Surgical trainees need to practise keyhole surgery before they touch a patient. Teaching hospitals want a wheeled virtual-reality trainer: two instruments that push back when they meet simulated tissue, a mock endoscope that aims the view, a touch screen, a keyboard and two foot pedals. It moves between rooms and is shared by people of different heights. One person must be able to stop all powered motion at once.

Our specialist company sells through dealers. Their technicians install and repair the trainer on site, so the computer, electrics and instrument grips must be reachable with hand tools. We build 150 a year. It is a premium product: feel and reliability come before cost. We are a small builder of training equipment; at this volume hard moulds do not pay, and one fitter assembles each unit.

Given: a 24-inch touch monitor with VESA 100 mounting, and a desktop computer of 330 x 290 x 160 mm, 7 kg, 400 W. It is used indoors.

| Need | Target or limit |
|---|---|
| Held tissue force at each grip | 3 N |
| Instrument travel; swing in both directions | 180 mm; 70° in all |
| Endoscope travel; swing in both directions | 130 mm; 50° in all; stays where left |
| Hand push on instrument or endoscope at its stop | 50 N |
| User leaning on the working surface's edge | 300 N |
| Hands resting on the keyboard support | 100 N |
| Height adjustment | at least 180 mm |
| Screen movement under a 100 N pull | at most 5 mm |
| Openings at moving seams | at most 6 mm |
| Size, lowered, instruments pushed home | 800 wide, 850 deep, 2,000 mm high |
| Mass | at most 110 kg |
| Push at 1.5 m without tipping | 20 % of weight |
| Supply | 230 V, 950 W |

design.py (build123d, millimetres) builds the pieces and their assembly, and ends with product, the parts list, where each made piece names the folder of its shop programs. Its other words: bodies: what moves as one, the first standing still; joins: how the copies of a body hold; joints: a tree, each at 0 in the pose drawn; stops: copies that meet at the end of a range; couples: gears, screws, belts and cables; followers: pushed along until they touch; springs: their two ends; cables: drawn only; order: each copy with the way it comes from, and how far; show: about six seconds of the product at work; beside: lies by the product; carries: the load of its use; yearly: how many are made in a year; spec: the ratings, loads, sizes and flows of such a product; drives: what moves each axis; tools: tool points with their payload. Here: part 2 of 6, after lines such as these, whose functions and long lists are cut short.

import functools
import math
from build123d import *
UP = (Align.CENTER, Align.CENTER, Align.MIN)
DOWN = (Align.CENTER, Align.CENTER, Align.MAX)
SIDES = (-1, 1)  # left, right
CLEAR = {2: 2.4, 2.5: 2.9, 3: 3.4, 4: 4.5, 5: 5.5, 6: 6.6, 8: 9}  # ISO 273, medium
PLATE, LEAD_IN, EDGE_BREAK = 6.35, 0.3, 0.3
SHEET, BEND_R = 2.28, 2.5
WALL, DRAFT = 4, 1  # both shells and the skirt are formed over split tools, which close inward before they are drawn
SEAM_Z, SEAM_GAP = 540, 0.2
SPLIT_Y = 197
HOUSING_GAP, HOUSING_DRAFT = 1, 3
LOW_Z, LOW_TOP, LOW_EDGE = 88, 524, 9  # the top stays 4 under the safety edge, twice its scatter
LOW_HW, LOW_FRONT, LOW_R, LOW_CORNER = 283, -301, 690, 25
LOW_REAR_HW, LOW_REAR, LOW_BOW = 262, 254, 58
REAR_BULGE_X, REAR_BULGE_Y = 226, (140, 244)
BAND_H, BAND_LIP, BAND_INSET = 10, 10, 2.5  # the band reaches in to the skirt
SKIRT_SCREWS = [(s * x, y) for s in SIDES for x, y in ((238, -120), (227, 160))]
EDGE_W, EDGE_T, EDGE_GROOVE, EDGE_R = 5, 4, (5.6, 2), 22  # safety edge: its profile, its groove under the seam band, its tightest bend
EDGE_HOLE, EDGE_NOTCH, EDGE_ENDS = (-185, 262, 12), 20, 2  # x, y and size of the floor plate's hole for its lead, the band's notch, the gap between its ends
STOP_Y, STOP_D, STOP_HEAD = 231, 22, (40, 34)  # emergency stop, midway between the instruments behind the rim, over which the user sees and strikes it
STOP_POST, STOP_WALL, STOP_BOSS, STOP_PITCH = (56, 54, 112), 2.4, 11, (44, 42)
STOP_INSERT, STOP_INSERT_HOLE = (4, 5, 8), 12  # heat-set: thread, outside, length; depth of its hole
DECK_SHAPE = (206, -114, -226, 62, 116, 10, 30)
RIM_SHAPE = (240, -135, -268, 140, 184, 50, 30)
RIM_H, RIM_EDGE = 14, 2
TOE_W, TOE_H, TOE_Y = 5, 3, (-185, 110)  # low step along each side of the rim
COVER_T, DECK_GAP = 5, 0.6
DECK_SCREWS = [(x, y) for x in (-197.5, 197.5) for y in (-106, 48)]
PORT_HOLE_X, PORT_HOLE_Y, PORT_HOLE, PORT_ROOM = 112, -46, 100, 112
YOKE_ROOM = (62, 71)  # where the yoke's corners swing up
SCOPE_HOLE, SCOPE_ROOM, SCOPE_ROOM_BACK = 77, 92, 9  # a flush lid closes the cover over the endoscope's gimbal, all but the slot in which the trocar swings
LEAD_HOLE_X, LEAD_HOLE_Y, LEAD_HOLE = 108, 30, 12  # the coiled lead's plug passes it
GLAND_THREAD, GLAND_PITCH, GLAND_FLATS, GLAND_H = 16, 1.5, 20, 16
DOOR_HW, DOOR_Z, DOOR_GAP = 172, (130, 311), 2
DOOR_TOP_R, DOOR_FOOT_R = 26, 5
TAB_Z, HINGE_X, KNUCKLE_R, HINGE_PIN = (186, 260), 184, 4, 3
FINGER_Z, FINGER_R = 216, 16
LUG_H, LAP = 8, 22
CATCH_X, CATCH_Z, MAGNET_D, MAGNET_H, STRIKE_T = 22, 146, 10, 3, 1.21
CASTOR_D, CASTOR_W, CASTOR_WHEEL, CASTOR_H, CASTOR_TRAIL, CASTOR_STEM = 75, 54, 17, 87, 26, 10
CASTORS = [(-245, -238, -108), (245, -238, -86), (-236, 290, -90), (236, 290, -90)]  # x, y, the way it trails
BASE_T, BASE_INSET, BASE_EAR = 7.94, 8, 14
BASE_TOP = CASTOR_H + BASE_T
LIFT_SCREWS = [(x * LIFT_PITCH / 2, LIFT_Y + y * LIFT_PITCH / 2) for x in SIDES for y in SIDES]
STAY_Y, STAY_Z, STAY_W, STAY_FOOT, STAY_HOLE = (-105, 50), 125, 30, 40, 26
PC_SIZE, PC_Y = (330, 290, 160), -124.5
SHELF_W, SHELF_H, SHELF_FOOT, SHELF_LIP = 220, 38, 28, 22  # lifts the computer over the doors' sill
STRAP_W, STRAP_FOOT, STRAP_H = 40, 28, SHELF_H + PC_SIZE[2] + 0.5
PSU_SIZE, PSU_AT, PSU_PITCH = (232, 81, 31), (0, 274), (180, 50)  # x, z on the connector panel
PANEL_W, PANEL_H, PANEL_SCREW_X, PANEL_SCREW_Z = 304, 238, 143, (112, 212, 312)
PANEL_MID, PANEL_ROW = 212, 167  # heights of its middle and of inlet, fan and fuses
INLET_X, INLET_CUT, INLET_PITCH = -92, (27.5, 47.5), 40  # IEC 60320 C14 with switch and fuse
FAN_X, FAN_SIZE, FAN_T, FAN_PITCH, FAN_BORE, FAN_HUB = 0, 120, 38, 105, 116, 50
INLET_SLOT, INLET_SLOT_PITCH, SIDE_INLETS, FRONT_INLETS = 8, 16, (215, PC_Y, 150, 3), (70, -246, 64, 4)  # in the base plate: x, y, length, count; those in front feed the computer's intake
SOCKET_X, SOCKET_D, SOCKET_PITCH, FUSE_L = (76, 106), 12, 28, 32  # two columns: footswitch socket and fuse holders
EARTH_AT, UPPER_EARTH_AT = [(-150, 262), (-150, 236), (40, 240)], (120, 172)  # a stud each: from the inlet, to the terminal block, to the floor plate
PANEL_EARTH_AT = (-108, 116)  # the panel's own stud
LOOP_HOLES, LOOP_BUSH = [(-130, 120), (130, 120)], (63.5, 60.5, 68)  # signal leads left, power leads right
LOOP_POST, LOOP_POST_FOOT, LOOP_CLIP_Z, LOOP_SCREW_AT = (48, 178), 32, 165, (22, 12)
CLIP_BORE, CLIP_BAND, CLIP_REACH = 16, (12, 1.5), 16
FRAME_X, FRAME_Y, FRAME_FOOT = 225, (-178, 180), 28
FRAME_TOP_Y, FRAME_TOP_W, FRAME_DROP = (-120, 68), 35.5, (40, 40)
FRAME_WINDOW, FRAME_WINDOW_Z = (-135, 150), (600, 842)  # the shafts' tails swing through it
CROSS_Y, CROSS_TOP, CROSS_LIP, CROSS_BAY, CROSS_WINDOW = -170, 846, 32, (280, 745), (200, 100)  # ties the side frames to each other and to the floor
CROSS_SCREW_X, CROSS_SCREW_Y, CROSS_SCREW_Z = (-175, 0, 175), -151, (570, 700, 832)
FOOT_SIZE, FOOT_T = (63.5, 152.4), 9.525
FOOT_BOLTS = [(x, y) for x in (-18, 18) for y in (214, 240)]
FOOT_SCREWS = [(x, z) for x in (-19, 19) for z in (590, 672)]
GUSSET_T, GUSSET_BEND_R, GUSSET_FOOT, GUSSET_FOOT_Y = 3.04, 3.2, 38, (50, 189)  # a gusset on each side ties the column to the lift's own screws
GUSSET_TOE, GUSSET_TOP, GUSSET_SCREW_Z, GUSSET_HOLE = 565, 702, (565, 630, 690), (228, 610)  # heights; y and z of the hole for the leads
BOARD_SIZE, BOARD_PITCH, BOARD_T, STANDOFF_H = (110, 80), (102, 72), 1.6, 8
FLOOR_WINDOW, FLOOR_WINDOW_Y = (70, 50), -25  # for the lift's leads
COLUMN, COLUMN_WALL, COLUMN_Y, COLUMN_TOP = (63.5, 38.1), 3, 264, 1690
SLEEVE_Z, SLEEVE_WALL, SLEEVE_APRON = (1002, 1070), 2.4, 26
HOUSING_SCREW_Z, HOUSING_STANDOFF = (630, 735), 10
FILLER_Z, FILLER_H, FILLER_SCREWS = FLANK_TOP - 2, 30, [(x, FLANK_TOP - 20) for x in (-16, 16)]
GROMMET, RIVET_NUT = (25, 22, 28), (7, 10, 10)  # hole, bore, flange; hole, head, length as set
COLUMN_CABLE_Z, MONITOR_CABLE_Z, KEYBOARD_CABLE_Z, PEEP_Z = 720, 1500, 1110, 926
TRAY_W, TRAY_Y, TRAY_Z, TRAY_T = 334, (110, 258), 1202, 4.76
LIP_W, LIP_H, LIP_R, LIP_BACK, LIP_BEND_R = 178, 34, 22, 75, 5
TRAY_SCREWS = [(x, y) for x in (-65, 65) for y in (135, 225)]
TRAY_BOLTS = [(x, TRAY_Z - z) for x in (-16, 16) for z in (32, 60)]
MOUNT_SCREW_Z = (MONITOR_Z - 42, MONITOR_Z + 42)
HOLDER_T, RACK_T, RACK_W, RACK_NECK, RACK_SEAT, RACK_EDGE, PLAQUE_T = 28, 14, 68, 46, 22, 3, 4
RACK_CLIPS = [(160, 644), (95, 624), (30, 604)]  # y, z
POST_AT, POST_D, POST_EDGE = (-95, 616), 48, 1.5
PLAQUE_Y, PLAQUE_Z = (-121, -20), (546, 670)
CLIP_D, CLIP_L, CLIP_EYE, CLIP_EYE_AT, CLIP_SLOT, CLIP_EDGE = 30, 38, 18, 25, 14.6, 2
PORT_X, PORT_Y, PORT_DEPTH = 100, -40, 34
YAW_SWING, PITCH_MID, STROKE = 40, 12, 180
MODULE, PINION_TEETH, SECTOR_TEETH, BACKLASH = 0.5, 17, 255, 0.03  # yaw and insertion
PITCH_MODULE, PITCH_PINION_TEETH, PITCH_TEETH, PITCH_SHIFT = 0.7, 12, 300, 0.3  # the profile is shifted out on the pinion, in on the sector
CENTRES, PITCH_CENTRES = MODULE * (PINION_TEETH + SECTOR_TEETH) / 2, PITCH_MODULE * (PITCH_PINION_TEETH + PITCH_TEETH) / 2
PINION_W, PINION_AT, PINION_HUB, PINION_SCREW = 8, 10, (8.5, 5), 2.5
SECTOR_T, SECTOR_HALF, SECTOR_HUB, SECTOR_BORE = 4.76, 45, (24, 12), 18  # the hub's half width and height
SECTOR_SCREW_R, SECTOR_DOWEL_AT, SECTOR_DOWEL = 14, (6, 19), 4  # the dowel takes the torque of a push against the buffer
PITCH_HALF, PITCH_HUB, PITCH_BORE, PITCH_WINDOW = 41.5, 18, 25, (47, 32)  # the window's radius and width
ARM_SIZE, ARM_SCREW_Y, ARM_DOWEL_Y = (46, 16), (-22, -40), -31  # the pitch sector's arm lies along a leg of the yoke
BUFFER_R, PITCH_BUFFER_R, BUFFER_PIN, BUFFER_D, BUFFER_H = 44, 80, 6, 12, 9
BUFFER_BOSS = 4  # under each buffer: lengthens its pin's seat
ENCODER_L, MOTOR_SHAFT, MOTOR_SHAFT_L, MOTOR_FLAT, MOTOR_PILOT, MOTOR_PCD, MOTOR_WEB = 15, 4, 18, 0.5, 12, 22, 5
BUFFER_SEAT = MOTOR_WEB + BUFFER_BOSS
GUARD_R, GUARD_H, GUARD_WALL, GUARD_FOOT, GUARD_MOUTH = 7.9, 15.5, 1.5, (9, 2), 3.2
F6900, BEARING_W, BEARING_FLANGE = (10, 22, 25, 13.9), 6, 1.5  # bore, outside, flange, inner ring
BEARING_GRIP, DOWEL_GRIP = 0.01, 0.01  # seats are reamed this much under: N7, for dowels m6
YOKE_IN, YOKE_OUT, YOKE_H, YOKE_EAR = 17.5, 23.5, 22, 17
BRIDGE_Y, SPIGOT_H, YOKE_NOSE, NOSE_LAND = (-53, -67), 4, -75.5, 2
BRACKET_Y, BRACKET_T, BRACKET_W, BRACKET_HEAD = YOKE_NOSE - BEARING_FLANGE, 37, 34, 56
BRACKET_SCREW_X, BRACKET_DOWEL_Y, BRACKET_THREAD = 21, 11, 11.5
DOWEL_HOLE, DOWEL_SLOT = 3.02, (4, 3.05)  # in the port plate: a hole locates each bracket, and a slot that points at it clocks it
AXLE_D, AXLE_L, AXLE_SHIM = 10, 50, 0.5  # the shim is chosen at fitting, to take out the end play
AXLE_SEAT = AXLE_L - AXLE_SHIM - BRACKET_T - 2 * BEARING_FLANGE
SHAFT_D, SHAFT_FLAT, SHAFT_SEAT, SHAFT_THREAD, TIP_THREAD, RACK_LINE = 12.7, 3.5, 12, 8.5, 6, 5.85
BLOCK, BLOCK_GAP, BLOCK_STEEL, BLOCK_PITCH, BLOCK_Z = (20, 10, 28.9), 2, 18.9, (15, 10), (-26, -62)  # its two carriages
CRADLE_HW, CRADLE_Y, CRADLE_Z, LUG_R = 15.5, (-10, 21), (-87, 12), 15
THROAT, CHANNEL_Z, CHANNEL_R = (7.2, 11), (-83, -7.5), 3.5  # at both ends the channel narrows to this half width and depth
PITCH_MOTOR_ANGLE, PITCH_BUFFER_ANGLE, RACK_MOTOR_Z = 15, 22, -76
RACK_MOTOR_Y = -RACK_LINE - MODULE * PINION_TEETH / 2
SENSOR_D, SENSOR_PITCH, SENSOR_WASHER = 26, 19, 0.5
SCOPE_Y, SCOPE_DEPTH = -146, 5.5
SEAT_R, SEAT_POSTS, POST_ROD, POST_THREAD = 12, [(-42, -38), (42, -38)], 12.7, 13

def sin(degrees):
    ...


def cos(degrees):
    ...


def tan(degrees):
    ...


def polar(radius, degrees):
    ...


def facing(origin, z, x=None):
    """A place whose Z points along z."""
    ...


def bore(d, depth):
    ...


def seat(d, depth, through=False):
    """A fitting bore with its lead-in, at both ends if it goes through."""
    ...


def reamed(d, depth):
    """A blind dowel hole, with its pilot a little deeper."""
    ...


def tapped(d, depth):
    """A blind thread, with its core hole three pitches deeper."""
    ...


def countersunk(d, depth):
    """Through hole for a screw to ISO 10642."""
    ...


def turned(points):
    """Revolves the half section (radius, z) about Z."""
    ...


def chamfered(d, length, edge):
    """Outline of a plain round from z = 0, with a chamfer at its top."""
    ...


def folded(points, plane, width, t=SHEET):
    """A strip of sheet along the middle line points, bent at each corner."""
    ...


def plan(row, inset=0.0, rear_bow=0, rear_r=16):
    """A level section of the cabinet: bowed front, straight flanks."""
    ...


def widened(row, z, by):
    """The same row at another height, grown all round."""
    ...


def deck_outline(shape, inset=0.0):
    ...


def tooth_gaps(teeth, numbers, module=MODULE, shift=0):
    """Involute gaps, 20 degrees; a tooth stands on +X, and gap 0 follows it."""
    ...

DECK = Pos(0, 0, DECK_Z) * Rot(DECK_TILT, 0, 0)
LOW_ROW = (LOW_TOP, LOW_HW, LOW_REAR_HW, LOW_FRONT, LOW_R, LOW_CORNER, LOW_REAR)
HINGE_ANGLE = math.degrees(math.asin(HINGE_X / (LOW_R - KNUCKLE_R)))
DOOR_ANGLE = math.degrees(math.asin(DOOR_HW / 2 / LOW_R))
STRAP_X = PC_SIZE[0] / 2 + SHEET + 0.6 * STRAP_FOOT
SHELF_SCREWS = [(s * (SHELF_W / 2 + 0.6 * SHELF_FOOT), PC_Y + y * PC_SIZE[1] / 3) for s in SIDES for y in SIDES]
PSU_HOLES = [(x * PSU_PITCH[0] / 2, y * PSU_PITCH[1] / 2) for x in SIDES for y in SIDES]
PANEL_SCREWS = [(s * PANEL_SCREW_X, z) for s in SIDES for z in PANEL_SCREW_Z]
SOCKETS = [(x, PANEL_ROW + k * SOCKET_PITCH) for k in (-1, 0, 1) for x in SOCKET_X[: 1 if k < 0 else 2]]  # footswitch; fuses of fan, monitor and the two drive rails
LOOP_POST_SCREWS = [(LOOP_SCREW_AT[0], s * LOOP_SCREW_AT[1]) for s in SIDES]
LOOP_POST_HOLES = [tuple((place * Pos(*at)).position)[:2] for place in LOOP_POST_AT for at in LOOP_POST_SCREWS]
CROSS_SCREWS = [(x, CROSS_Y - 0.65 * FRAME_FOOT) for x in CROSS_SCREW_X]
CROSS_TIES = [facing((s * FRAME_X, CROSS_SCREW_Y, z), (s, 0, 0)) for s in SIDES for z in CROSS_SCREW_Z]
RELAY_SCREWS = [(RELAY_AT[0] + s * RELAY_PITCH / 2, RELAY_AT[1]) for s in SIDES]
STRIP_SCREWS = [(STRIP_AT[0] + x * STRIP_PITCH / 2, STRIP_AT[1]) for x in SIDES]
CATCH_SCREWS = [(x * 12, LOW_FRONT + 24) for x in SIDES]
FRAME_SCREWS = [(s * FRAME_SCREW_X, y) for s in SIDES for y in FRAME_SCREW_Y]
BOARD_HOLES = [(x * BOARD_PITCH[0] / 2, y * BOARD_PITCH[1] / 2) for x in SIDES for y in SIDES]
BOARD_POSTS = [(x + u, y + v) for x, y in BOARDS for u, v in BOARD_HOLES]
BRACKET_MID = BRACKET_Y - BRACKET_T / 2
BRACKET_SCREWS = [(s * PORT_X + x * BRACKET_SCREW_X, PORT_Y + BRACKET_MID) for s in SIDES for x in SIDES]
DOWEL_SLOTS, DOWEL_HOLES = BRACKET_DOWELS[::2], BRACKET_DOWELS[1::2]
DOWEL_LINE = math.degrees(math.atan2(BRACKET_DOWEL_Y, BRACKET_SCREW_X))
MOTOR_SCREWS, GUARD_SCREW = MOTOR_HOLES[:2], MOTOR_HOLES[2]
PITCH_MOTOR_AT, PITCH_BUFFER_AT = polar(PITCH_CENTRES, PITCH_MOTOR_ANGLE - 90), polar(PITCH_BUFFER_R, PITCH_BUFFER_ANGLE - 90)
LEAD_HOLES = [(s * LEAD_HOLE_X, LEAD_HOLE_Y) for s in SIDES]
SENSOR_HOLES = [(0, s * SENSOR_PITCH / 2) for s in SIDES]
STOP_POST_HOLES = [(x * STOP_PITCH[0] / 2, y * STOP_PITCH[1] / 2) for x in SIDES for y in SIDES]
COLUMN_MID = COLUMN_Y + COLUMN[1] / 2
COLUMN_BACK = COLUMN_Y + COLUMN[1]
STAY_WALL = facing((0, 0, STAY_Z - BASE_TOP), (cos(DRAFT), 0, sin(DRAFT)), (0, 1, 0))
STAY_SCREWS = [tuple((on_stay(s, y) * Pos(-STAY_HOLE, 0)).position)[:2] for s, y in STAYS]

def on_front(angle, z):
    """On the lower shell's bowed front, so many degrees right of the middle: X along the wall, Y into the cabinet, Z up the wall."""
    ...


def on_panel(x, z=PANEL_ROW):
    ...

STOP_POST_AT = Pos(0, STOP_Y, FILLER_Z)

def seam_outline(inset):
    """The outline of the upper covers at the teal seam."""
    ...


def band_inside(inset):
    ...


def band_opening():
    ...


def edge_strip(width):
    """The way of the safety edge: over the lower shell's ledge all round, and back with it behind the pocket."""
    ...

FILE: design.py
def make_seam_band():
    with BuildPart() as band:
        extrude(seam_outline(0), amount=-BAND_H)
        extrude(band_inside(BAND_LIP), amount=PLATE, dir=(0, 0, -1), mode=Mode.SUBTRACT)  # rebate for the floor plate
        extrude(band_opening(), amount=BAND_H, dir=(0, 0, -1), mode=Mode.SUBTRACT)
        extrude(Pos(0, 0, -BAND_H) * edge_strip(EDGE_GROOVE[0]), amount=EDGE_GROOVE[1], dir=(0, 0, 1), mode=Mode.SUBTRACT)
        with Locations(EDGE_HOLE[:2]):
            bore(EDGE_NOTCH, BAND_H)
    return band.part


def make_safety_edge():
    """A hollow round-nosed profile, which bends sideways; its foot lies on z = 0."""
    with BuildPart() as edge:
        extrude(edge_strip(EDGE_W), amount=EDGE_T, dir=(0, 0, -1))
        fillet(edge.edges().group_by(Axis.Z)[0], EDGE_T / 2)
        with Locations(EDGE_HOLE[:2]):
            Box(EDGE_ENDS, 60, EDGE_T, align=DOWN, mode=Mode.SUBTRACT)
    return edge.part


def make_deck_rim():
    with BuildPart() as rim:
        extrude(deck_outline(RIM_SHAPE), amount=-RIM_H)
        extrude(deck_outline(DECK_SHAPE), amount=-RIM_H, mode=Mode.SUBTRACT)
        fillet(rim.edges().group_by(Axis.Z)[-1], RIM_EDGE)
        with BuildSketch(Plane.XY.offset(-RIM_H)) as toes:
            add(deck_outline(RIM_SHAPE, -TOE_W))
            with Locations((0, sum(TOE_Y) / 2)):
                Rectangle(600, TOE_Y[1] - TOE_Y[0], mode=Mode.INTERSECT)
            add(deck_outline(RIM_SHAPE), mode=Mode.ADD)
            for y in TOE_Y:
                fillet(toes.vertices().filter_by(lambda v: abs(v.Y - y) < 1e-3).sort_by(Axis.X)[1:3], 3.5)
            add(deck_outline(DECK_SHAPE), mode=Mode.SUBTRACT)
        extrude(amount=TOE_H)
    return rim.part


def make_deck_cover():  # fabric-faced neoprene
    with BuildPart() as cover:
        with BuildSketch():
            add(deck_outline(DECK_SHAPE, DECK_GAP))
            with Locations(*[(s * PORT_HOLE_X, PORT_HOLE_Y) for s in SIDES]):
                Circle(PORT_HOLE / 2, mode=Mode.SUBTRACT)
            with Locations((0, SCOPE_Y)):
                Circle(SCOPE_HOLE / 2, mode=Mode.SUBTRACT)
            with Locations(*LEAD_HOLES):
                Circle(LEAD_HOLE / 2, mode=Mode.SUBTRACT)
        extrude(amount=COVER_T)
    return cover.part


def door_blank():
    """The right door seen square on: X from its middle, Y up from the finger hole."""
    inner = DOOR_HW / 2 - DOOR_GAP * 0.75
    outer = LOW_R * math.sin(math.asin(DOOR_HW / LOW_R) - math.radians(DOOR_ANGLE))
    with BuildSketch() as blank:
        with Locations((-inner, DOOR_Z[0] - FINGER_Z)):
            Rectangle(inner + outer, DOOR_Z[1] - DOOR_Z[0], align=Align.MIN)
        fillet(blank.vertices().group_by(Axis.Y)[-1].sort_by(Axis.X)[-1], DOOR_TOP_R)
        fillet(blank.vertices().group_by(Axis.Y)[0].sort_by(Axis.X)[-1], DOOR_FOOT_R)
        with Locations((-inner - DOOR_GAP * 0.75, 0)):
            Circle(FINGER_R, mode=Mode.SUBTRACT)
    return blank.sketch


def make_right_door():
    with BuildPart() as front:
        with Locations((0, LOW_R, 0)):
            Cylinder(LOW_R, 300, rotation=(0, 0, 90))
        extrude(Plane.XZ * door_blank(), amount=30, both=True, mode=Mode.INTERSECT)
    with BuildPart() as door:
        thicken(front.faces().sort_by(Axis.Y)[0], amount=-WALL)
    return door.part


def make_left_door():
    with BuildPart() as door:
        mirror(make_right_door(), Plane.YZ)
    return door.part


DOOR_EDGE = LOW_R * (math.radians(HINGE_ANGLE) - math.asin(DOOR_HW / LOW_R))  # from the hinge to the door's edge


def make_door_knuckle():
    """The door's tab. Z is the hinge's axis, the door lies toward -X, the cabinet toward +Y."""
    height = TAB_Z[1] - TAB_Z[0]
    with BuildPart() as knuckle:
        with BuildSketch():
            Circle(KNUCKLE_R)
            with Locations((0, -KNUCKLE_R)):
                Rectangle(DOOR_EDGE - 0.3, 2 * KNUCKLE_R, align=(Align.MAX, Align.MIN))
            with Locations((0, KNUCKLE_R)):
                Rectangle(DOOR_EDGE + LAP, KNUCKLE_R, align=(Align.MAX, Align.MAX))  # laps behind the door
            with Locations((0, LOW_R - KNUCKLE_R)):
                with BuildSketch(mode=Mode.PRIVATE) as lap:
                    with Locations((-DOOR_EDGE + 0.3, 0)):
                        Rectangle(2 * LAP, 4 * KNUCKLE_R, align=(Align.MAX, Align.CENTER))
                    with Locations((0, LOW_R - KNUCKLE_R)):
                        Circle(LOW_R - WALL - 0.1, mode=Mode.SUBTRACT)
            add(lap.sketch, mode=Mode.SUBTRACT)
            Circle(HINGE_PIN / 2 + 0.15, mode=Mode.SUBTRACT)
        extrude(amount=height / 2, both=True)
    return knuckle.part


def make_hinge_block():
    """Two lugs in the shell's notch, on a back that is bonded behind the wall. Axes as for the knuckle."""
    inner = (TAB_Z[1] - TAB_Z[0]) / 2 + 0.4
    with BuildPart() as block:
        with BuildSketch(Plane.YZ.offset(-DOOR_EDGE + DOOR_GAP + 1)):
            with Locations((-KNUCKLE_R, 0)):
                Rectangle(KNUCKLE_R + 0.1, 2 * (inner + LUG_H), align=(Align.MIN, Align.CENTER))
            with Locations((0.1, 0)):
                Rectangle(12.3, 2 * (inner + LUG_H + 14), align=(Align.MIN, Align.CENTER))
        extrude(amount=DOOR_EDGE - DOOR_GAP - 1 + KNUCKLE_R - 1)
        with Locations((KNUCKLE_R - 1, 5.4, 0)):
            Box(6, 7, 2 * (inner + LUG_H + 14), align=(Align.MIN, Align.MIN, Align.CENTER))
        with Locations((KNUCKLE_R + 1, 5.4, 0)):
            Box(40, 20, 2 * inner, align=(Align.MAX, Align.MAX, Align.CENTER), mode=Mode.SUBTRACT)
        Cylinder(HINGE_PIN / 2 + 0.1, 200, mode=Mode.SUBTRACT)
    return block.part


def catch_place(side):
    """The middle of a strike disc on the inside of a door; Z points into the cabinet."""
    return on_front(side * math.degrees(CATCH_X / LOW_R), CATCH_Z) * Pos(0, WALL + 0.04, 0) * Rot(-90, 0, 0)


def make_door_catch():
    """Its back is the computer's stop: with the catch off, the computer slides out through the doors."""
    front, back = CATCH_SCREWS[0][1] - 24, PC_Y - PC_SIZE[1] / 2 - 0.5
    with BuildPart() as catch:
        with Locations((0, front, BASE_TOP)):
            Box(2 * CATCH_X + 18, back - front, CATCH_Z + 9 - BASE_TOP, align=(Align.CENTER, Align.MIN, Align.MIN))
        with Locations(*[catch_place(s) * Pos(0, 0, STRIKE_T + MAGNET_H) for s in SIDES]):
            bore(MAGNET_D + 0.3, 10)
        with Locations(*[(x, y, CATCH_Z + 9) for x, y in CATCH_SCREWS]):
            CounterBoreHole(CLEAR[4] / 2, 4.5, CATCH_Z + 1 - BASE_TOP)
    return catch.part


def make_strike():
    with BuildPart() as strike:
        Cylinder(7, STRIKE_T, align=UP)
    return strike.part


def rack_line():
    (y0, z0), (y1, z1) = RACK_CLIPS[0], RACK_CLIPS[-1]
    return math.hypot(y1 - y0, z1 - z0), math.degrees(math.atan2(z0 - z1, y0 - y1))


def make_rack():
    length = rack_line()[0]
    with BuildPart() as rack:
        with BuildSketch():
            SlotCenterToCenter(length, RACK_NECK)
        extrude(amount=HOLDER_T - RACK_T)
        with BuildSketch(Plane.XY.offset(HOLDER_T)):
            SlotCenterToCenter(length, RACK_W)
        extrude(amount=-RACK_T)
        fillet(rack.edges().group_by(Axis.Z)[-1], RACK_EDGE)
        with Locations((0, 0, HOLDER_T)), GridLocations(length / 2, 0, 3, 1):
            bore(CLEAR[5], HOLDER_T)
            bore(CLIP_D + 0.3, HOLDER_T - RACK_SEAT)
    return rack.part


def make_plaque():
    """The black plate behind a post, about the post's axis."""
    with BuildPart() as plaque:
        with BuildSketch():
            with Locations((PLAQUE_Y[0] - POST_AT[0], PLAQUE_Z[0] - POST_AT[1])):
                RectangleRounded(PLAQUE_Y[1] - PLAQUE_Y[0], PLAQUE_Z[1] - PLAQUE_Z[0], 12, align=Align.MIN)
            Circle(CLEAR[5] / 2, mode=Mode.SUBTRACT)
        extrude(amount=PLAQUE_T / 2, both=True)
    return plaque.part


def make_post():
    with BuildPart() as post:
        turned([(0, 0), *chamfered(POST_D, HOLDER_T - PLAQUE_T, POST_EDGE), (0, HOLDER_T - PLAQUE_T)])
        Hole(CLEAR[5] / 2)
    return post.part


def make_clip():
    r = CLIP_D / 2
    with BuildPart() as clip:
        turned([(0, 0), *chamfered(CLIP_D, CLIP_L, CLIP_EDGE), (0, CLIP_L)])
        with BuildSketch(Plane.XZ):
            with Locations((0, CLIP_EYE_AT)):
                Circle(CLIP_EYE / 2)
                Rectangle(CLIP_SLOT, CLIP_L, align=(Align.CENTER, Align.MIN))
        extrude(amount=r, both=True, mode=Mode.SUBTRACT)
        with Locations(Rot(180, 0, 0)):
            bore(5, CLIP_EYE_AT)  # M5
    return clip.part


def make_column_sleeve():
    with BuildPart() as sleeve:
        with BuildSketch():
            RectangleRounded(COLUMN[0] + 0.6 + 2 * SLEEVE_WALL, COLUMN[1] + 0.6 + 2 * SLEEVE_WALL, 3 + SLEEVE_WALL)
            RectangleRounded(COLUMN[0] + 0.6, COLUMN[1] + 0.6, 3, mode=Mode.SUBTRACT)
        extrude(amount=SLEEVE_Z[1] - SLEEVE_Z[0])
        with BuildSketch(Plane.XZ.offset(COLUMN[1] / 2 + 0.3)):
            Ellipse(COLUMN[0] / 2 - 3, SLEEVE_APRON)
        extrude(amount=SLEEVE_WALL)
        with Locations(facing((0, COLUMN[1], (SLEEVE_Z[1] - SLEEVE_Z[0]) / 2), (0, 1, 0))):
            bore(CLEAR[5], COLUMN[1])
    return sleeve.part


# ---------------------------------------------------------------- frame


def flange(root, width, length, t=SHEET, radius=BEND_R):
    """A square bend and its leg. root lies mid-edge on the face outside the bend: X runs off the edge, Z the way of the fold."""
    with BuildSketch(Plane(root * Rot(90, 0, 0))) as section:
        with Locations((0, radius + t)):
            Circle(radius + t)
            Circle(radius, mode=Mode.SUBTRACT)
            Rectangle(20, 20, align=(Align.MIN, Align.MAX), mode=Mode.INTERSECT)
        with Locations((radius, radius + t)):
            Rectangle(t, length - radius - t, align=Align.MIN)
    extrude(section.sketch, amount=width / 2, both=True)


def base_outline():
    with BuildSketch() as outline:
        add(plan(widened(LOW_ROW, 0, (LOW_TOP - BASE_TOP) * tan(DRAFT)), WALL + BASE_INSET, LOW_BOW, LOW_CORNER))
        for x, y, _ in CASTORS[2:]:  # ears that set the rear castors back under the column
            SlotCenterPoint((math.copysign(REAR_BULGE_X, x), REAR_BULGE_Y[1]), (x, y), 2 * BASE_EAR)
    return outline.sketch


BASE_TAPS = {CASTOR_STEM: [c[:2] for c in CASTORS], 5: STAY_SCREWS + [(s * STRAP_X, PC_Y) for s in SIDES] + SHELF_SCREWS + LOOP_POST_HOLES[:4] + EARTH_AT, 4: CATCH_SCREWS, 3: STRIP_SCREWS}
FLOOR_TAPS = {5: FRAME_SCREWS + CROSS_SCREWS + SKIRT_SCREWS + LOOP_POST_HOLES[4:] + [UPPER_EARTH_AT], 4: RELAY_SCREWS, 3: BOARD_POSTS}
PLATE_SCREWS = {5: DECK_SCREWS + [(x, SCOPE_Y + y) for x, y in SEAT_POSTS], 4: BRACKET_SCREWS}


def make_base_plate():
    """Its edges are broken by EDGE_BREAK on both faces, as are the connector panel's and the tray's."""
    with BuildPart() as plate:
        with BuildSketch():
            add(base_outline())
            for d, places in [*BASE_TAPS.items(), (CLEAR[8], LIFT_SCREWS)]:
                with Locations(*places):
                    Circle(d / 2, mode=Mode.SUBTRACT)
            for x, y, length, count in (SIDE_INLETS, FRONT_INLETS):
                with Locations((-x, y), (x, y)), GridLocations(INLET_SLOT_PITCH, 0, count, 1):
                    SlotOverall(length, INLET_SLOT, rotation=90, mode=Mode.SUBTRACT)
        extrude(amount=BASE_T)
    return plate.part


def make_shell_stay():
    """Holds a flank of the lower shell; z = 0 is the base plate's top."""
    inside = STAY_WALL * Pos(0, 0, -WALL)
    x, _, z = (inside * Pos(0, 0, -SHEET / 2)).position
    corner = x + (z - SHEET / 2) * tan(DRAFT)
    with BuildPart() as stay:
        folded([(corner - STAY_FOOT, SHEET / 2), (corner, SHEET / 2), (x - 14 * tan(DRAFT), z + 14)], Plane.XZ, STAY_W)
        with Locations((-STAY_HOLE, 0, SHEET)):
            bore(CLEAR[5], SHEET)
        with Locations(inside):
            bore(6.4, SHEET)  # for a clinch nut
    return stay.part


def make_computer_strap():
    x, z = PC_SIZE[0] / 2 + SHEET / 2 + 1, STRAP_H + SHEET / 2
    with BuildPart() as strap:
        folded([(-x - STRAP_FOOT, SHEET / 2), (-x, SHEET / 2), (-x, z), (x, z), (x, SHEET / 2), (x + STRAP_FOOT, SHEET / 2)], Plane.XZ, STRAP_W)
        with Locations(*[(s * STRAP_X, 0, SHEET) for s in SIDES]):
            bore(CLEAR[5], SHEET)
    return strap.part


def make_computer_shelf():
    """Its lip is the computer's rear stop."""
    x, z, bend = SHELF_W / 2 - SHEET / 2, SHELF_H - SHEET / 2, BEND_R + SHEET
    depth = PC_SIZE[1] - 2 * BEND_R
    with BuildPart() as shelf:
        folded([(-x - SHELF_FOOT, SHEET / 2), (-x, SHEET / 2), (-x, z), (x, z), (x, SHEET / 2), (x + SHELF_FOOT, SHEET / 2)], Plane.XZ, depth)
        with Locations((0, depth / 2, SHELF_H)):
            Box(SHELF_W - 6 * bend, BEND_R, SHEET, align=(Align.CENTER, Align.MIN, Align.MAX))
        flange(facing((0, depth / 2 + BEND_R, SHELF_H - SHEET), (0, 0, 1), (0, 1, 0)), SHELF_W - 6 * bend, SHELF_LIP)
        with Locations(*[(x, y - PC_Y, SHEET) for x, y in SHELF_SCREWS]):
            bore(CLEAR[5], SHEET)
    return shelf.part


def on_sheet(x, z=PANEL_ROW):
    """A place on the connector panel, seen from outside."""
    return (on_panel(0, PANEL_MID).inverse() * on_panel(x, z)).position


def make_connector_panel():
    """Screwed on from outside, it shuts the rear window and comes away with supply, fan, inlet and fuses."""
    with BuildPart() as panel:
        with BuildSketch():
            RectangleRounded(PANEL_W, PANEL_H, 6)
            with BuildSketch(mode=Mode.SUBTRACT):
                with Locations(on_sheet(FAN_X)):
                    Circle(FAN_BORE / 2)
                    with GridLocations(FAN_PITCH, FAN_PITCH, 2, 2):
                        Circle(CLEAR[4] / 2)
                with Locations(on_sheet(INLET_X)):
                    RectangleRounded(*INLET_CUT, 1.5)
                    with GridLocations(INLET_PITCH, 0, 2, 1):
                        Circle(CLEAR[3] / 2)
                with Locations(on_sheet(*PSU_AT)), Locations(*PSU_HOLES):
                    Circle(CLEAR[4] / 2)
                for d, places in ((SOCKET_D + 0.3, SOCKETS), (6, PANEL_SCREWS), (CLEAR[5], [PANEL_EARTH_AT])):
                    with Locations(*[on_sheet(x, z) for x, z in places]):
                        Circle(d / 2)
        extrude(amount=-SHEET)
    return panel.part


ON_POST = facing((0, CLIP_REACH, LOOP_CLIP_Z), (-1, 0, 0), (0, -1, 0))  # seat of a loop's clip; X points to its eye


def make_loop_post():
    """Its foot lies on z = 0 and points to +X."""
    width, height = LOOP_POST
    with BuildPart() as post:
        folded([(LOOP_POST_FOOT, SHEET / 2), (SHEET / 2, SHEET / 2), (SHEET / 2, height)], Plane.XZ, width)
        with Locations(*[(x, y, SHEET) for x, y in LOOP_POST_SCREWS]):
            bore(CLEAR[5], SHEET)
        with Locations(ON_POST):
            bore(6.4, SHEET)  # for a clinch nut
    return post.part


def make_floor_plate():
    with BuildPart() as plate:
        with BuildSketch():
            add(band_inside(BAND_LIP + 0.3))
            for d, places in [*FLOOR_TAPS.items(), (CLEAR[8], LIFT_SCREWS + FOOT_BOLTS), (LOOP_BUSH[0], LOOP_HOLES), (EDGE_HOLE[2], [EDGE_HOLE[:2]])]:
                with Locations(*places):
                    Circle(d / 2, mode=Mode.SUBTRACT)
            with Locations((0, FLOOR_WINDOW_Y)):
                RectangleRounded(*FLOOR_WINDOW, 15, mode=Mode.SUBTRACT)
        extrude(amount=PLATE)
    return plate.part


def make_right_frame():
    bend, top = BEND_R + SHEET, DECK * Pos(0, 0, -RIM_H - WALL)
    corners = [(top * Pos(0, y, -bend)).position for y in FRAME_TOP_Y[::-1]]
    outline = [(FRAME_Y[0], SEAM_Z + bend), (FRAME_Y[1], SEAM_Z + bend), (FRAME_Y[1], corners[0].Z - FRAME_DROP[1]), *[(c.Y, c.Z) for c in corners], (FRAME_Y[0], corners[1].Z - FRAME_DROP[0])]
    with BuildPart() as frame:
        with BuildSketch(Plane.YZ.offset(FRAME_X)):
            Polygon(*outline, align=None)
            with Locations((FRAME_WINDOW[0], FRAME_WINDOW_Z[0])):
                RectangleRounded(FRAME_WINDOW[1] - FRAME_WINDOW[0], FRAME_WINDOW_Z[1] - FRAME_WINDOW_Z[0], 20, align=Align.MIN, mode=Mode.SUBTRACT)
            with Locations(*[(CROSS_SCREW_Y, z) for z in CROSS_SCREW_Z]):
                Circle(3.2, mode=Mode.SUBTRACT)  # for clinch nuts
        extrude(amount=-SHEET)
        flange(facing((FRAME_X, sum(FRAME_Y) / 2, SEAM_Z + bend), (-1, 0, 0), (0, 0, -1)), FRAME_Y[1] - FRAME_Y[0], FRAME_FOOT)
        flange(top * facing((FRAME_X, sum(FRAME_TOP_Y) / 2, -bend), (-1, 0, 0), (0, 0, 1)), FRAME_TOP_Y[1] - FRAME_TOP_Y[0], FRAME_TOP_W)
        with Locations(*[(x, y, SEAM_Z + SHEET) for x, y in FRAME_SCREWS if x > 0]):
            bore(CLEAR[5], SHEET)
        with Locations(*[top * Pos(x, y) for x, y in DECK_SCREWS if x > 0]):
            bore(6.4, SHEET)  # for clinch nuts
    return frame.part


def make_left_frame():
    with BuildPart() as frame:
        mirror(make_right_frame(), Plane.YZ)
    return frame.part


def make_cross_frame():
    """A shear wall; its bay clears the yaw motors and the endoscope's gimbal."""
    bend = BEND_R + SHEET
    half, foot = FRAME_X - SHEET - bend, SEAM_Z + bend
    low = foot + 3 * bend
    with BuildPart() as frame:
        with BuildSketch(Plane.XZ.offset(-CROSS_Y)):
            side = [(FRAME_X - FRAME_FOOT - 4, foot), (FRAME_X - FRAME_FOOT - 4, low), (half, low), (half, CROSS_TOP)]
            Polygon(*side, *[(-x, z) for x, z in side[::-1]], align=None)
            with Locations((0, CROSS_BAY[1])):
                RectangleRounded(CROSS_BAY[0], CROSS_BAY[0], 25, align=(Align.CENTER, Align.MIN), mode=Mode.SUBTRACT)
            with Locations((0, (foot + CROSS_BAY[1]) / 2)):
                RectangleRounded(*CROSS_WINDOW, 25, mode=Mode.SUBTRACT)
        extrude(amount=SHEET)
        flange(facing((0, CROSS_Y, foot), (0, -1, 0), (0, 0, -1)), 2 * side[0][0], FRAME_FOOT)
        for s in SIDES:
            flange(facing((s * half, CROSS_Y - SHEET, (low + CROSS_TOP) / 2), (0, 1, 0), (s, 0, 0)), CROSS_TOP - low, CROSS_LIP)
        with Locations(*[(x, y, SEAM_Z + SHEET) for x, y in CROSS_SCREWS]):
            bore(CLEAR[5], SHEET)
        with Locations(*CROSS_TIES):
            bore(CLEAR[5], 2 * SHEET)
    return frame.part


def make_port_plate():
    with BuildPart() as plate:
        with BuildSketch():
            add(deck_outline(DECK_SHAPE, DECK_GAP + 0.4))
            for d, places in ((PORT_ROOM, [(s * PORT_HOLE_X, PORT_HOLE_Y) for s in SIDES]), (SCOPE_ROOM, [(0, SCOPE_Y + SCOPE_ROOM_BACK)]), (GLAND_THREAD, LEAD_HOLES), (DOWEL_HOLE, DOWEL_HOLES)):
                with Locations(*places):
                    Circle(d / 2, mode=Mode.SUBTRACT)
            with Locations(*DOWEL_SLOTS):
                SlotOverall(*DOWEL_SLOT, rotation=DOWEL_LINE, mode=Mode.SUBTRACT)
            with Locations(*[(s * PORT_X, PORT_Y) for s in SIDES]):
                RectangleRounded(*YOKE_ROOM, 3, align=(Align.CENTER, Align.MAX), mode=Mode.SUBTRACT)
        extrude(amount=PLATE)
        for d, places in PLATE_SCREWS.items():
            with Locations(*[(x, y, PLATE) for x, y in places]):
                countersunk(d, PLATE)
    return plate.part


def make_column_foot():
    """Aluminium angle; the origin is its heel."""
    with BuildPart() as foot:
        with BuildSketch(Plane.YZ):
            Rectangle(FOOT_SIZE[0], FOOT_T, align=(Align.MAX, Align.MIN))
            Rectangle(FOOT_T, FOOT_SIZE[1], align=(Align.MAX, Align.MIN))
        extrude(amount=COLUMN[0] / 2, both=True)
        with Locations(*[(x, y - COLUMN_Y, FOOT_T) for x, y in FOOT_BOLTS]):
            bore(CLEAR[8], FOOT_T)
        with Locations(*[facing((x, 0, z - SEAM_Z), (0, 1, 0)) for x, z in FOOT_SCREWS]):
            bore(6, FOOT_T)  # M6
    return foot.part


GUSSET_X = COLUMN[0] / 2 + GUSSET_T  # its outer face


def on_gusset(side, y, z):
    return facing((side * GUSSET_X, y, z), (side, 0, 0))


def make_right_gusset():
    """With the two the screen gives 4 mm to a pull of 100 N, and nods at 9 Hz."""
    bend, (front, heel), rear = GUSSET_BEND_R + GUSSET_T, GUSSET_FOOT_Y, COLUMN_BACK - 4
    with BuildPart() as gusset:
        with BuildSketch(Plane.YZ.offset(GUSSET_X)) as web:
            Polygon((front, SEAM_Z + bend), (heel, SEAM_Z + bend), (heel + 2 * bend, SEAM_Z + 2 * bend), (rear, SEAM_Z + 2 * bend), (rear, GUSSET_TOP), (COLUMN_Y - 8, GUSSET_TOP), (front, GUSSET_TOE), align=None)
            fillet(web.vertices().filter_by(lambda v: v.Y > SEAM_Z + bend + 1), 5)
        extrude(amount=-GUSSET_T)
        flange(facing((COLUMN[0] / 2, (front + heel) / 2, SEAM_Z + bend), (1, 0, 0), (0, 0, -1)), heel - front, GUSSET_FOOT, GUSSET_T, GUSSET_BEND_R)
        with Locations(*[(x, y, SEAM_Z + GUSSET_T) for x, y in LIFT_SCREWS if x > 0]):
            bore(CLEAR[8], GUSSET_T)
        with Locations(*[on_gusset(1, COLUMN_MID, z) for z in GUSSET_SCREW_Z]):
            bore(CLEAR[5], GUSSET_T)
        with Locations(on_gusset(1, *GUSSET_HOLE)):
            bore(GROMMET[0], GUSSET_T)
    return gusset.part


def make_left_gusset():
    with BuildPart() as gusset:
        mirror(make_right_gusset(), Plane.YZ)
    return gusset.part


def on_column(side, x, z):
    """On the column's skin, from its foot; Z points out."""
    return facing((x + side[0] * COLUMN[0] / 2, side[1] * COLUMN[1] / 2, z - SEAM_Z), (*side, 0))


FRONT_WALL, REAR_WALL = (0, -1), (0, 1)
FRONT_NUT_HOLES = [on_column(FRONT_WALL, x, z) for x, z in TRAY_BOLTS + FILLER_SCREWS + [(0, z) for z in MOUNT_SCREW_Z]]
REAR_NUT_HOLES = [on_column(REAR_WALL, 0, z) for z in (*HOUSING_SCREW_Z, sum(SLEEVE_Z) / 2)]
RIVET_NUT_HOLES = FRONT_NUT_HOLES + REAR_NUT_HOLES + [on_column((s, 0), 0, z) for s in SIDES for z in GUSSET_SCREW_Z]

GROMMET_HOLES = [on_column((-1, 0), 0, COLUMN_CABLE_Z), on_column(FRONT_WALL, 0, MONITOR_CABLE_Z), on_column((1, 0), 0, KEYBOARD_CABLE_Z)]  # wide enough for HDMI and USB plugs
COLUMN_HOLES = [
    *[(on_column(FRONT_WALL, x, z), CLEAR[6]) for x, z in FOOT_SCREWS],
    *[(on_column(REAR_WALL, x, z), 11) for x, z in FOOT_SCREWS],  # for the screws' heads
    *[(place, GROMMET[0]) for place in GROMMET_HOLES],
    (on_column(FRONT_WALL, 0, PEEP_Z), 8),
]


def make_column():
    with BuildPart() as column:
        with BuildSketch():
            RectangleRounded(*COLUMN, 4)
            RectangleRounded(COLUMN[0] - 2 * COLUMN_WALL, COLUMN[1] - 2 * COLUMN_WALL, 4 - COLUMN_WALL, mode=Mode.SUBTRACT)
        extrude(amount=COLUMN_TOP - SEAM_Z)
        for place, d in COLUMN_HOLES:
            with Locations(place):
                bore(d, COLUMN_WALL)
        with Locations(*RIVET_NUT_HOLES):
            CounterSinkHole(RIVET_NUT[0] / 2, RIVET_NUT[1] / 2, COLUMN_WALL, 90)
    return column.part


def make_housing_filler():
    """Closes the notch by which the rear housing comes off the column, and carries the post of the emergency stop."""
    y, z = COLUMN_Y - SHEET / 2, FILLER_Z - SHEET / 2
    with BuildPart() as filler:
        folded([(SPLIT_Y + 2 * HOUSING_GAP, z), (y, z), (y, z - FILLER_H)], Plane.YZ, COLUMN[0] + 2)
        with Locations(*[facing((x, COLUMN_Y, z), (0, 1, 0)) for x, z in FILLER_SCREWS]):
            bore(CLEAR[5], SHEET)
        with Locations(STOP_POST_AT):
            bore(GROMMET[0], SHEET)
            with Locations(*STOP_POST_HOLES):
                bore(CLEAR[4], SHEET)
    return filler.part


def make_stop_post():
    width, depth, height = STOP_POST
    with BuildPart() as post:
        with BuildSketch() as section:
            RectangleRounded(width, depth, 6)
        extrude(amount=height)
        chamfer(post.edges().group_by(Axis.Z)[-1], 1)
        with BuildSketch():
            offset(section.sketch, -STOP_WALL)
            with Locations(*STOP_POST_HOLES):
                Circle(STOP_BOSS / 2, mode=Mode.SUBTRACT)
        extrude(amount=height - WALL, mode=Mode.SUBTRACT)
        with Locations((0, 0, height)):
            bore(STOP_D + 0.5, WALL)
        with Locations(*[Pos(x, y) * Rot(180, 0, 0) for x, y in STOP_POST_HOLES]):
            bore(STOP_INSERT[1], STOP_INSERT_HOLE)
    return post.part


def make_tray():
    with BuildPart() as tray:
        with BuildSketch():
            with Locations((0, sum(TRAY_Y) / 2)):
                RectangleRounded(TRAY_W, TRAY_Y[1] - TRAY_Y[0], 3)
        extrude(amount=TRAY_T)
        with Locations(*[(x, y, TRAY_T) for x, y in TRAY_SCREWS]):
            countersunk(4, TRAY_T)
    return tray.part


def make_tray_bracket():
    top, bend = TRAY_Z - TRAY_T, LIP_BEND_R + TRAY_T
    with BuildPart() as bracket:
        with BuildSketch(Plane.XY.offset(top)):
            half = [(LIP_W / 2, TRAY_Y[0] + bend), (LIP_W / 2, TRAY_Y[1] - 24), (COLUMN[0] / 2 - 2, COLUMN_Y - bend - 8), (COLUMN[0] / 2 - 2, COLUMN_Y - bend)]
            Polygon(*half, *[(-x, y) for x, y in half[::-1]], align=None)
            with Locations(*TRAY_SCREWS):
                Circle(2, mode=Mode.SUBTRACT)  # M4
        extrude(amount=-TRAY_T)
        flange(facing((0, TRAY_Y[0] + bend, top), (0, 0, -1), (0, -1, 0)), LIP_W, LIP_H, TRAY_T, LIP_BEND_R)
        fillet(bracket.edges().filter_by(Axis.Y).group_by(Axis.Z)[0], LIP_R)
        flange(facing((0, COLUMN_Y - bend, top), (0, 0, -1), (0, 1, 0)), COLUMN[0] - 4, LIP_BACK, TRAY_T, LIP_BEND_R)
        with Locations(*[facing((x, COLUMN_Y, z), (0, 1, 0)) for x, z in TRAY_BOLTS]):
            bore(CLEAR[5], TRAY_T)
    return bracket.part


def make_drive_board():
    with BuildPart() as board:
        with BuildSketch():
            Rectangle(*BOARD_SIZE)
            with Locations(*BOARD_HOLES):
                Circle(1.6, mode=Mode.SUBTRACT)
        extrude(amount=BOARD_T)
    return board.part


def make_sensor_board():
    with BuildPart() as board:
        with BuildSketch():
            Circle(SENSOR_D / 2)
            with Locations(*SENSOR_HOLES):
                Circle(1.1, mode=Mode.SUBTRACT)
        extrude(amount=BOARD_T)
    return board.part


# ---------------------------------------------------------------- force ports


def buffer_seat():
    """A boss on a motor's web, reamed through both for the buffer's pin."""
    Cylinder(BUFFER_D / 2, BUFFER_BOSS, align=DOWN)
    bore(BUFFER_PIN - DOWEL_GRIP, BUFFER_SEAT)


def make_yaw_bracket():
    """Hangs under the port plate; carries the yaw bearings and the yaw motor."""
    top, r = PORT_DEPTH - RIM_H, BRACKET_W / 2
    with BuildPart() as bracket:
        with BuildSketch(Plane.XZ.offset(-BRACKET_Y)) as face:
            half = [(r, -CENTRES), (r, top - 22), (BRACKET_HEAD / 2, top - 16), (BRACKET_HEAD / 2, top)]
            Polygon(*half, *[(-x, z) for x, z in half[::-1]], align=None)
            fillet(face.vertices().filter_by(lambda v: -10 < v.Y < top - 1), 8)
            with Locations((0, -CENTRES)):
                Circle(r)
        extrude(amount=BRACKET_T)
        with Locations((0, BRACKET_Y - MOTOR_WEB, -r)):
            Box(BRACKET_HEAD, BRACKET_T, 2 * CENTRES, align=(Align.CENTER, Align.MAX, Align.MAX), mode=Mode.SUBTRACT)
        with Locations(facing((0, BRACKET_Y, 0), (0, 1, 0), (0, 0, 1))):
            seat(F6900[1] - BEARING_GRIP, BRACKET_T, through=True)
            with Locations((-BUFFER_R, 0, BUFFER_BOSS)):
                buffer_seat()
            with Locations((-CENTRES, 0)):
                bore(MOTOR_PILOT, MOTOR_WEB)
                with Locations(*[(-x, y) for x, y in (*MOTOR_SCREWS, GUARD_SCREW)]):
                    bore(CLEAR[3], MOTOR_WEB)
        for s in SIDES:
            with Locations((s * BRACKET_SCREW_X, BRACKET_MID, top)):
                tapped(4, BRACKET_THREAD)
            with Locations((s * BRACKET_SCREW_X, BRACKET_MID + s * BRACKET_DOWEL_Y, top)):
                reamed(3 - DOWEL_GRIP, 7)
    return bracket.part


def sector_screws():
    return [(0, s * SECTOR_SCREW_R) for s in SIDES]


def on_leg(side):
    """Outside of a leg of the yoke, which takes the pitch sector: Z outward, X along the leg."""
    return facing((side * YOKE_OUT, 0, 0), (side, 0, 0), (0, 1, 0))


ON_BRIDGE = facing((0, BRIDGE_Y[1], 0), (0, -1, 0), (0, 0, -1))  # seat of the yaw sector


def yoke_gap():
    with BuildSketch() as gap:
        with Locations((0, BRIDGE_Y[0])):
            RectangleRounded(2 * YOKE_IN, 100, 7, align=(Align.CENTER, Align.MIN))
    return gap.sketch


def make_yoke():
    """Both legs take the pitch sector, so one yoke serves the left and the right port."""
    with BuildPart() as yoke:
        with BuildSketch(Plane.YZ) as side:
            with Locations((BRIDGE_Y[1] / 2, 0)):
                Rectangle(-BRIDGE_Y[1], YOKE_H)
            Circle(YOKE_EAR)
            fillet(side.vertices().filter_by(lambda v: -YOKE_EAR < v.X < -1), 8)
        extrude(amount=YOKE_OUT, both=True)
        extrude(yoke_gap(), amount=YOKE_EAR, both=True, mode=Mode.SUBTRACT)
        for s in SIDES:
            with Locations(on_leg(s)):
                Cylinder(PITCH_BORE / 2 - 0.02, SPIGOT_H, align=UP)
                with Locations(*[(y, 0) for y in ARM_SCREW_Y]):
                    bore(4, YOKE_OUT - YOKE_IN)  # M4
                with Locations((ARM_DOWEL_Y, 0)):
                    bore(SECTOR_DOWEL - DOWEL_GRIP, YOKE_OUT - YOKE_IN)
                Cylinder((F6900[1] - BEARING_GRIP) / 2, 2 * (YOKE_OUT - YOKE_IN), mode=Mode.SUBTRACT)
        with Locations(ON_BRIDGE):
            Cylinder(SECTOR_BORE / 2 - 0.02, BRIDGE_Y[1] - YOKE_NOSE - NOSE_LAND, align=UP)
            Cylinder(F6900[3] / 2 - 0.1, BRIDGE_Y[1] - YOKE_NOSE, align=UP)
            with Locations(*sector_screws()):
                tapped(3, 7)
            with Locations(SECTOR_DOWEL_AT):
                reamed(SECTOR_DOWEL - DOWEL_GRIP, 6)
        with Locations(facing((0, YOKE_NOSE, 0), (0, -1, 0))):
            seat(AXLE_D, AXLE_SEAT)  # the axle's shoulder takes the bending
            bore(8, BRIDGE_Y[0] - YOKE_NOSE)  # M8
    return yoke.part


def arc_slot(radius, middle, swing, width):
    """Cuts the way of a pin out of the open sketch."""
    SlotArc(Edge.make_three_point_arc(*(polar(radius, middle + a) for a in (-swing, 0, swing))), width, mode=Mode.SUBTRACT)


def sector_blank():
    tip, (wide, high) = MODULE * (SECTOR_TEETH + 2) / 2, SECTOR_HUB
    with BuildSketch() as blank:
        with BuildLine():
            ThreePointArc(polar(tip, -SECTOR_HALF), (tip, 0), polar(tip, SECTOR_HALF))
            Polyline(polar(tip, SECTOR_HALF), (0, wide), (-high, wide - high), (-high, high - wide), (0, -wide), polar(tip, -SECTOR_HALF))
        make_face()
        fillet(blank.vertices().filter_by(lambda v: v.X < 1), 5)
        arc_slot(BUFFER_R, 0, YAW_SWING, BUFFER_D + 1)  # the buffer ends the swing
        Circle(SECTOR_BORE / 2, mode=Mode.SUBTRACT)
        with Locations(*sector_screws()):
            Circle(CLEAR[3] / 2, mode=Mode.SUBTRACT)
        with Locations(SECTOR_DOWEL_AT):
            Circle(SECTOR_DOWEL / 2 + 0.01, mode=Mode.SUBTRACT)
    return blank.sketch


def make_sector():
    count = math.ceil(SECTOR_HALF * SECTOR_TEETH / 360)
    with BuildPart() as sector:
        with BuildSketch():
            add(sector_blank())
            add(tooth_gaps(SECTOR_TEETH, range(-count, count)), mode=Mode.SUBTRACT)
        extrude(amount=SECTOR_T)
    return sector.part


PITCH_TEETH_AT = (PITCH_MOTOR_ANGLE + PITCH_MID - PITCH_HALF, PITCH_MOTOR_ANGLE + PITCH_MID + PITCH_HALF)  # degrees from the yoke's plumb line


def pitch_blank():
    """X points down the yoke's plumb line, Y to the rear."""
    tip, (front, rear), (arm, wide), middle = PITCH_MODULE * (PITCH_TEETH / 2 + 1 - PITCH_SHIFT), PITCH_TEETH_AT, ARM_SIZE, PITCH_BUFFER_ANGLE + PITCH_MID
    heel = [polar(PITCH_BUFFER_R + k * BUFFER_D, middle + YAW_SWING + a) for k, a in ((1, 5), (0, 10))]
    with BuildSketch() as blank:
        with BuildLine():
            ThreePointArc(polar(tip, front), (tip, 0), polar(tip, rear))
            Polyline(polar(tip, rear), *heel, (-wide / 2, 0), (-wide / 2, -arm), (wide / 2, -arm), (PITCH_HUB + 8, polar(tip, front)[1]), polar(tip, front))
        make_face()
        Circle(PITCH_HUB)
        fillet(blank.vertices().filter_by(lambda v: math.hypot(v.X, v.Y) < tip - 1), 4)
        arc_slot(PITCH_BUFFER_R, middle, YAW_SWING, BUFFER_D + 1)  # the buffer ends the swing
        arc_slot(PITCH_WINDOW[0], middle - 4, 25, PITCH_WINDOW[1])
        Circle(PITCH_BORE / 2, mode=Mode.SUBTRACT)
        with Locations(*[(0, y) for y in ARM_SCREW_Y]):
            Circle(CLEAR[4] / 2, mode=Mode.SUBTRACT)
        with Locations((0, ARM_DOWEL_Y)):
            Circle(SECTOR_DOWEL / 2 + 0.01, mode=Mode.SUBTRACT)
    return blank.sketch


def make_pitch_sector():
    first, last = (round(a * PITCH_TEETH / 360) for a in PITCH_TEETH_AT)
    with BuildPart() as sector:
        with BuildSketch():
            add(pitch_blank())
            add(tooth_gaps(PITCH_TEETH, range(first - 1, last + 1), PITCH_MODULE, -PITCH_SHIFT), mode=Mode.SUBTRACT)
        extrude(amount=SECTOR_T)
    return sector.part


ON_HUB = facing((PINION_HUB[0] / 2, 0, -PINION_HUB[1] / 2), (1, 0, 0))  # seat of the pinion's set screw


def pinion_of(module, teeth, shift):
    """The tooth gaps run on through the hub, so that the hob needs no run-out."""
    with BuildPart() as pinion:
        Cylinder(module * (teeth / 2 + 1 + shift), PINION_W, align=UP)
        Cylinder(PINION_HUB[0] / 2, PINION_HUB[1], align=DOWN)
        with BuildSketch():
            add(tooth_gaps(teeth, range(teeth), module, shift))
        extrude(amount=PINION_W, both=True, mode=Mode.SUBTRACT)
        Hole(MOTOR_SHAFT / 2)
        with Locations(ON_HUB):
            bore(PINION_SCREW, PINION_HUB[0] / 2)  # M2.5
    return pinion.part


def make_pinion():
    return pinion_of(MODULE, PINION_TEETH, 0)


def make_pitch_pinion():
    return pinion_of(PITCH_MODULE, PITCH_PINION_TEETH, PITCH_SHIFT)


def make_pinion_guard():
    """Keeps fingers out of the mesh. It is open toward the sector, and the motor screws' heads clock it."""
    with BuildPart() as guard:
        with BuildSketch():
            SlotCenterPoint((GUARD_SCREW[0] / 2, 0), GUARD_SCREW, GUARD_FOOT[0])
            with Locations(GUARD_SCREW):
                Circle(CLEAR[3] / 2, mode=Mode.SUBTRACT)
        extrude(amount=GUARD_FOOT[1])
        Cylinder(GUARD_R, GUARD_H, align=UP)
        Cylinder(GUARD_R - GUARD_WALL, GUARD_H - GUARD_WALL, align=UP, mode=Mode.SUBTRACT)
        split(bisect_by=Plane.YZ.offset(-GUARD_MOUTH))
    return guard.part


def rack_motor_place(side):
    return facing((side * CRADLE_HW, RACK_MOTOR_Y, RACK_MOTOR_Z), (-side, 0, 0), (0, -1, 0))


def pitch_motor_place(side):
    return facing((side * (MOTOR_WEB - CRADLE_HW), *PITCH_MOTOR_AT), (-side, 0, 0), (0, sin(PITCH_MOTOR_ANGLE), -cos(PITCH_MOTOR_ANGLE)))


CHANNEL_HW, BLOCK_TOP = CRADLE_HW - MOTOR_WEB, SHAFT_FLAT + BLOCK[1]


def channel_outline():
    """The cradle's channel, seen from the front."""
    with BuildSketch() as channel:
        with Locations((0, CHANNEL_Z[0])):
            RectangleRounded(2 * CHANNEL_HW, CHANNEL_Z[1] - CHANNEL_Z[0], CHANNEL_R, align=(Align.CENTER, Align.MIN))
    return channel.sketch
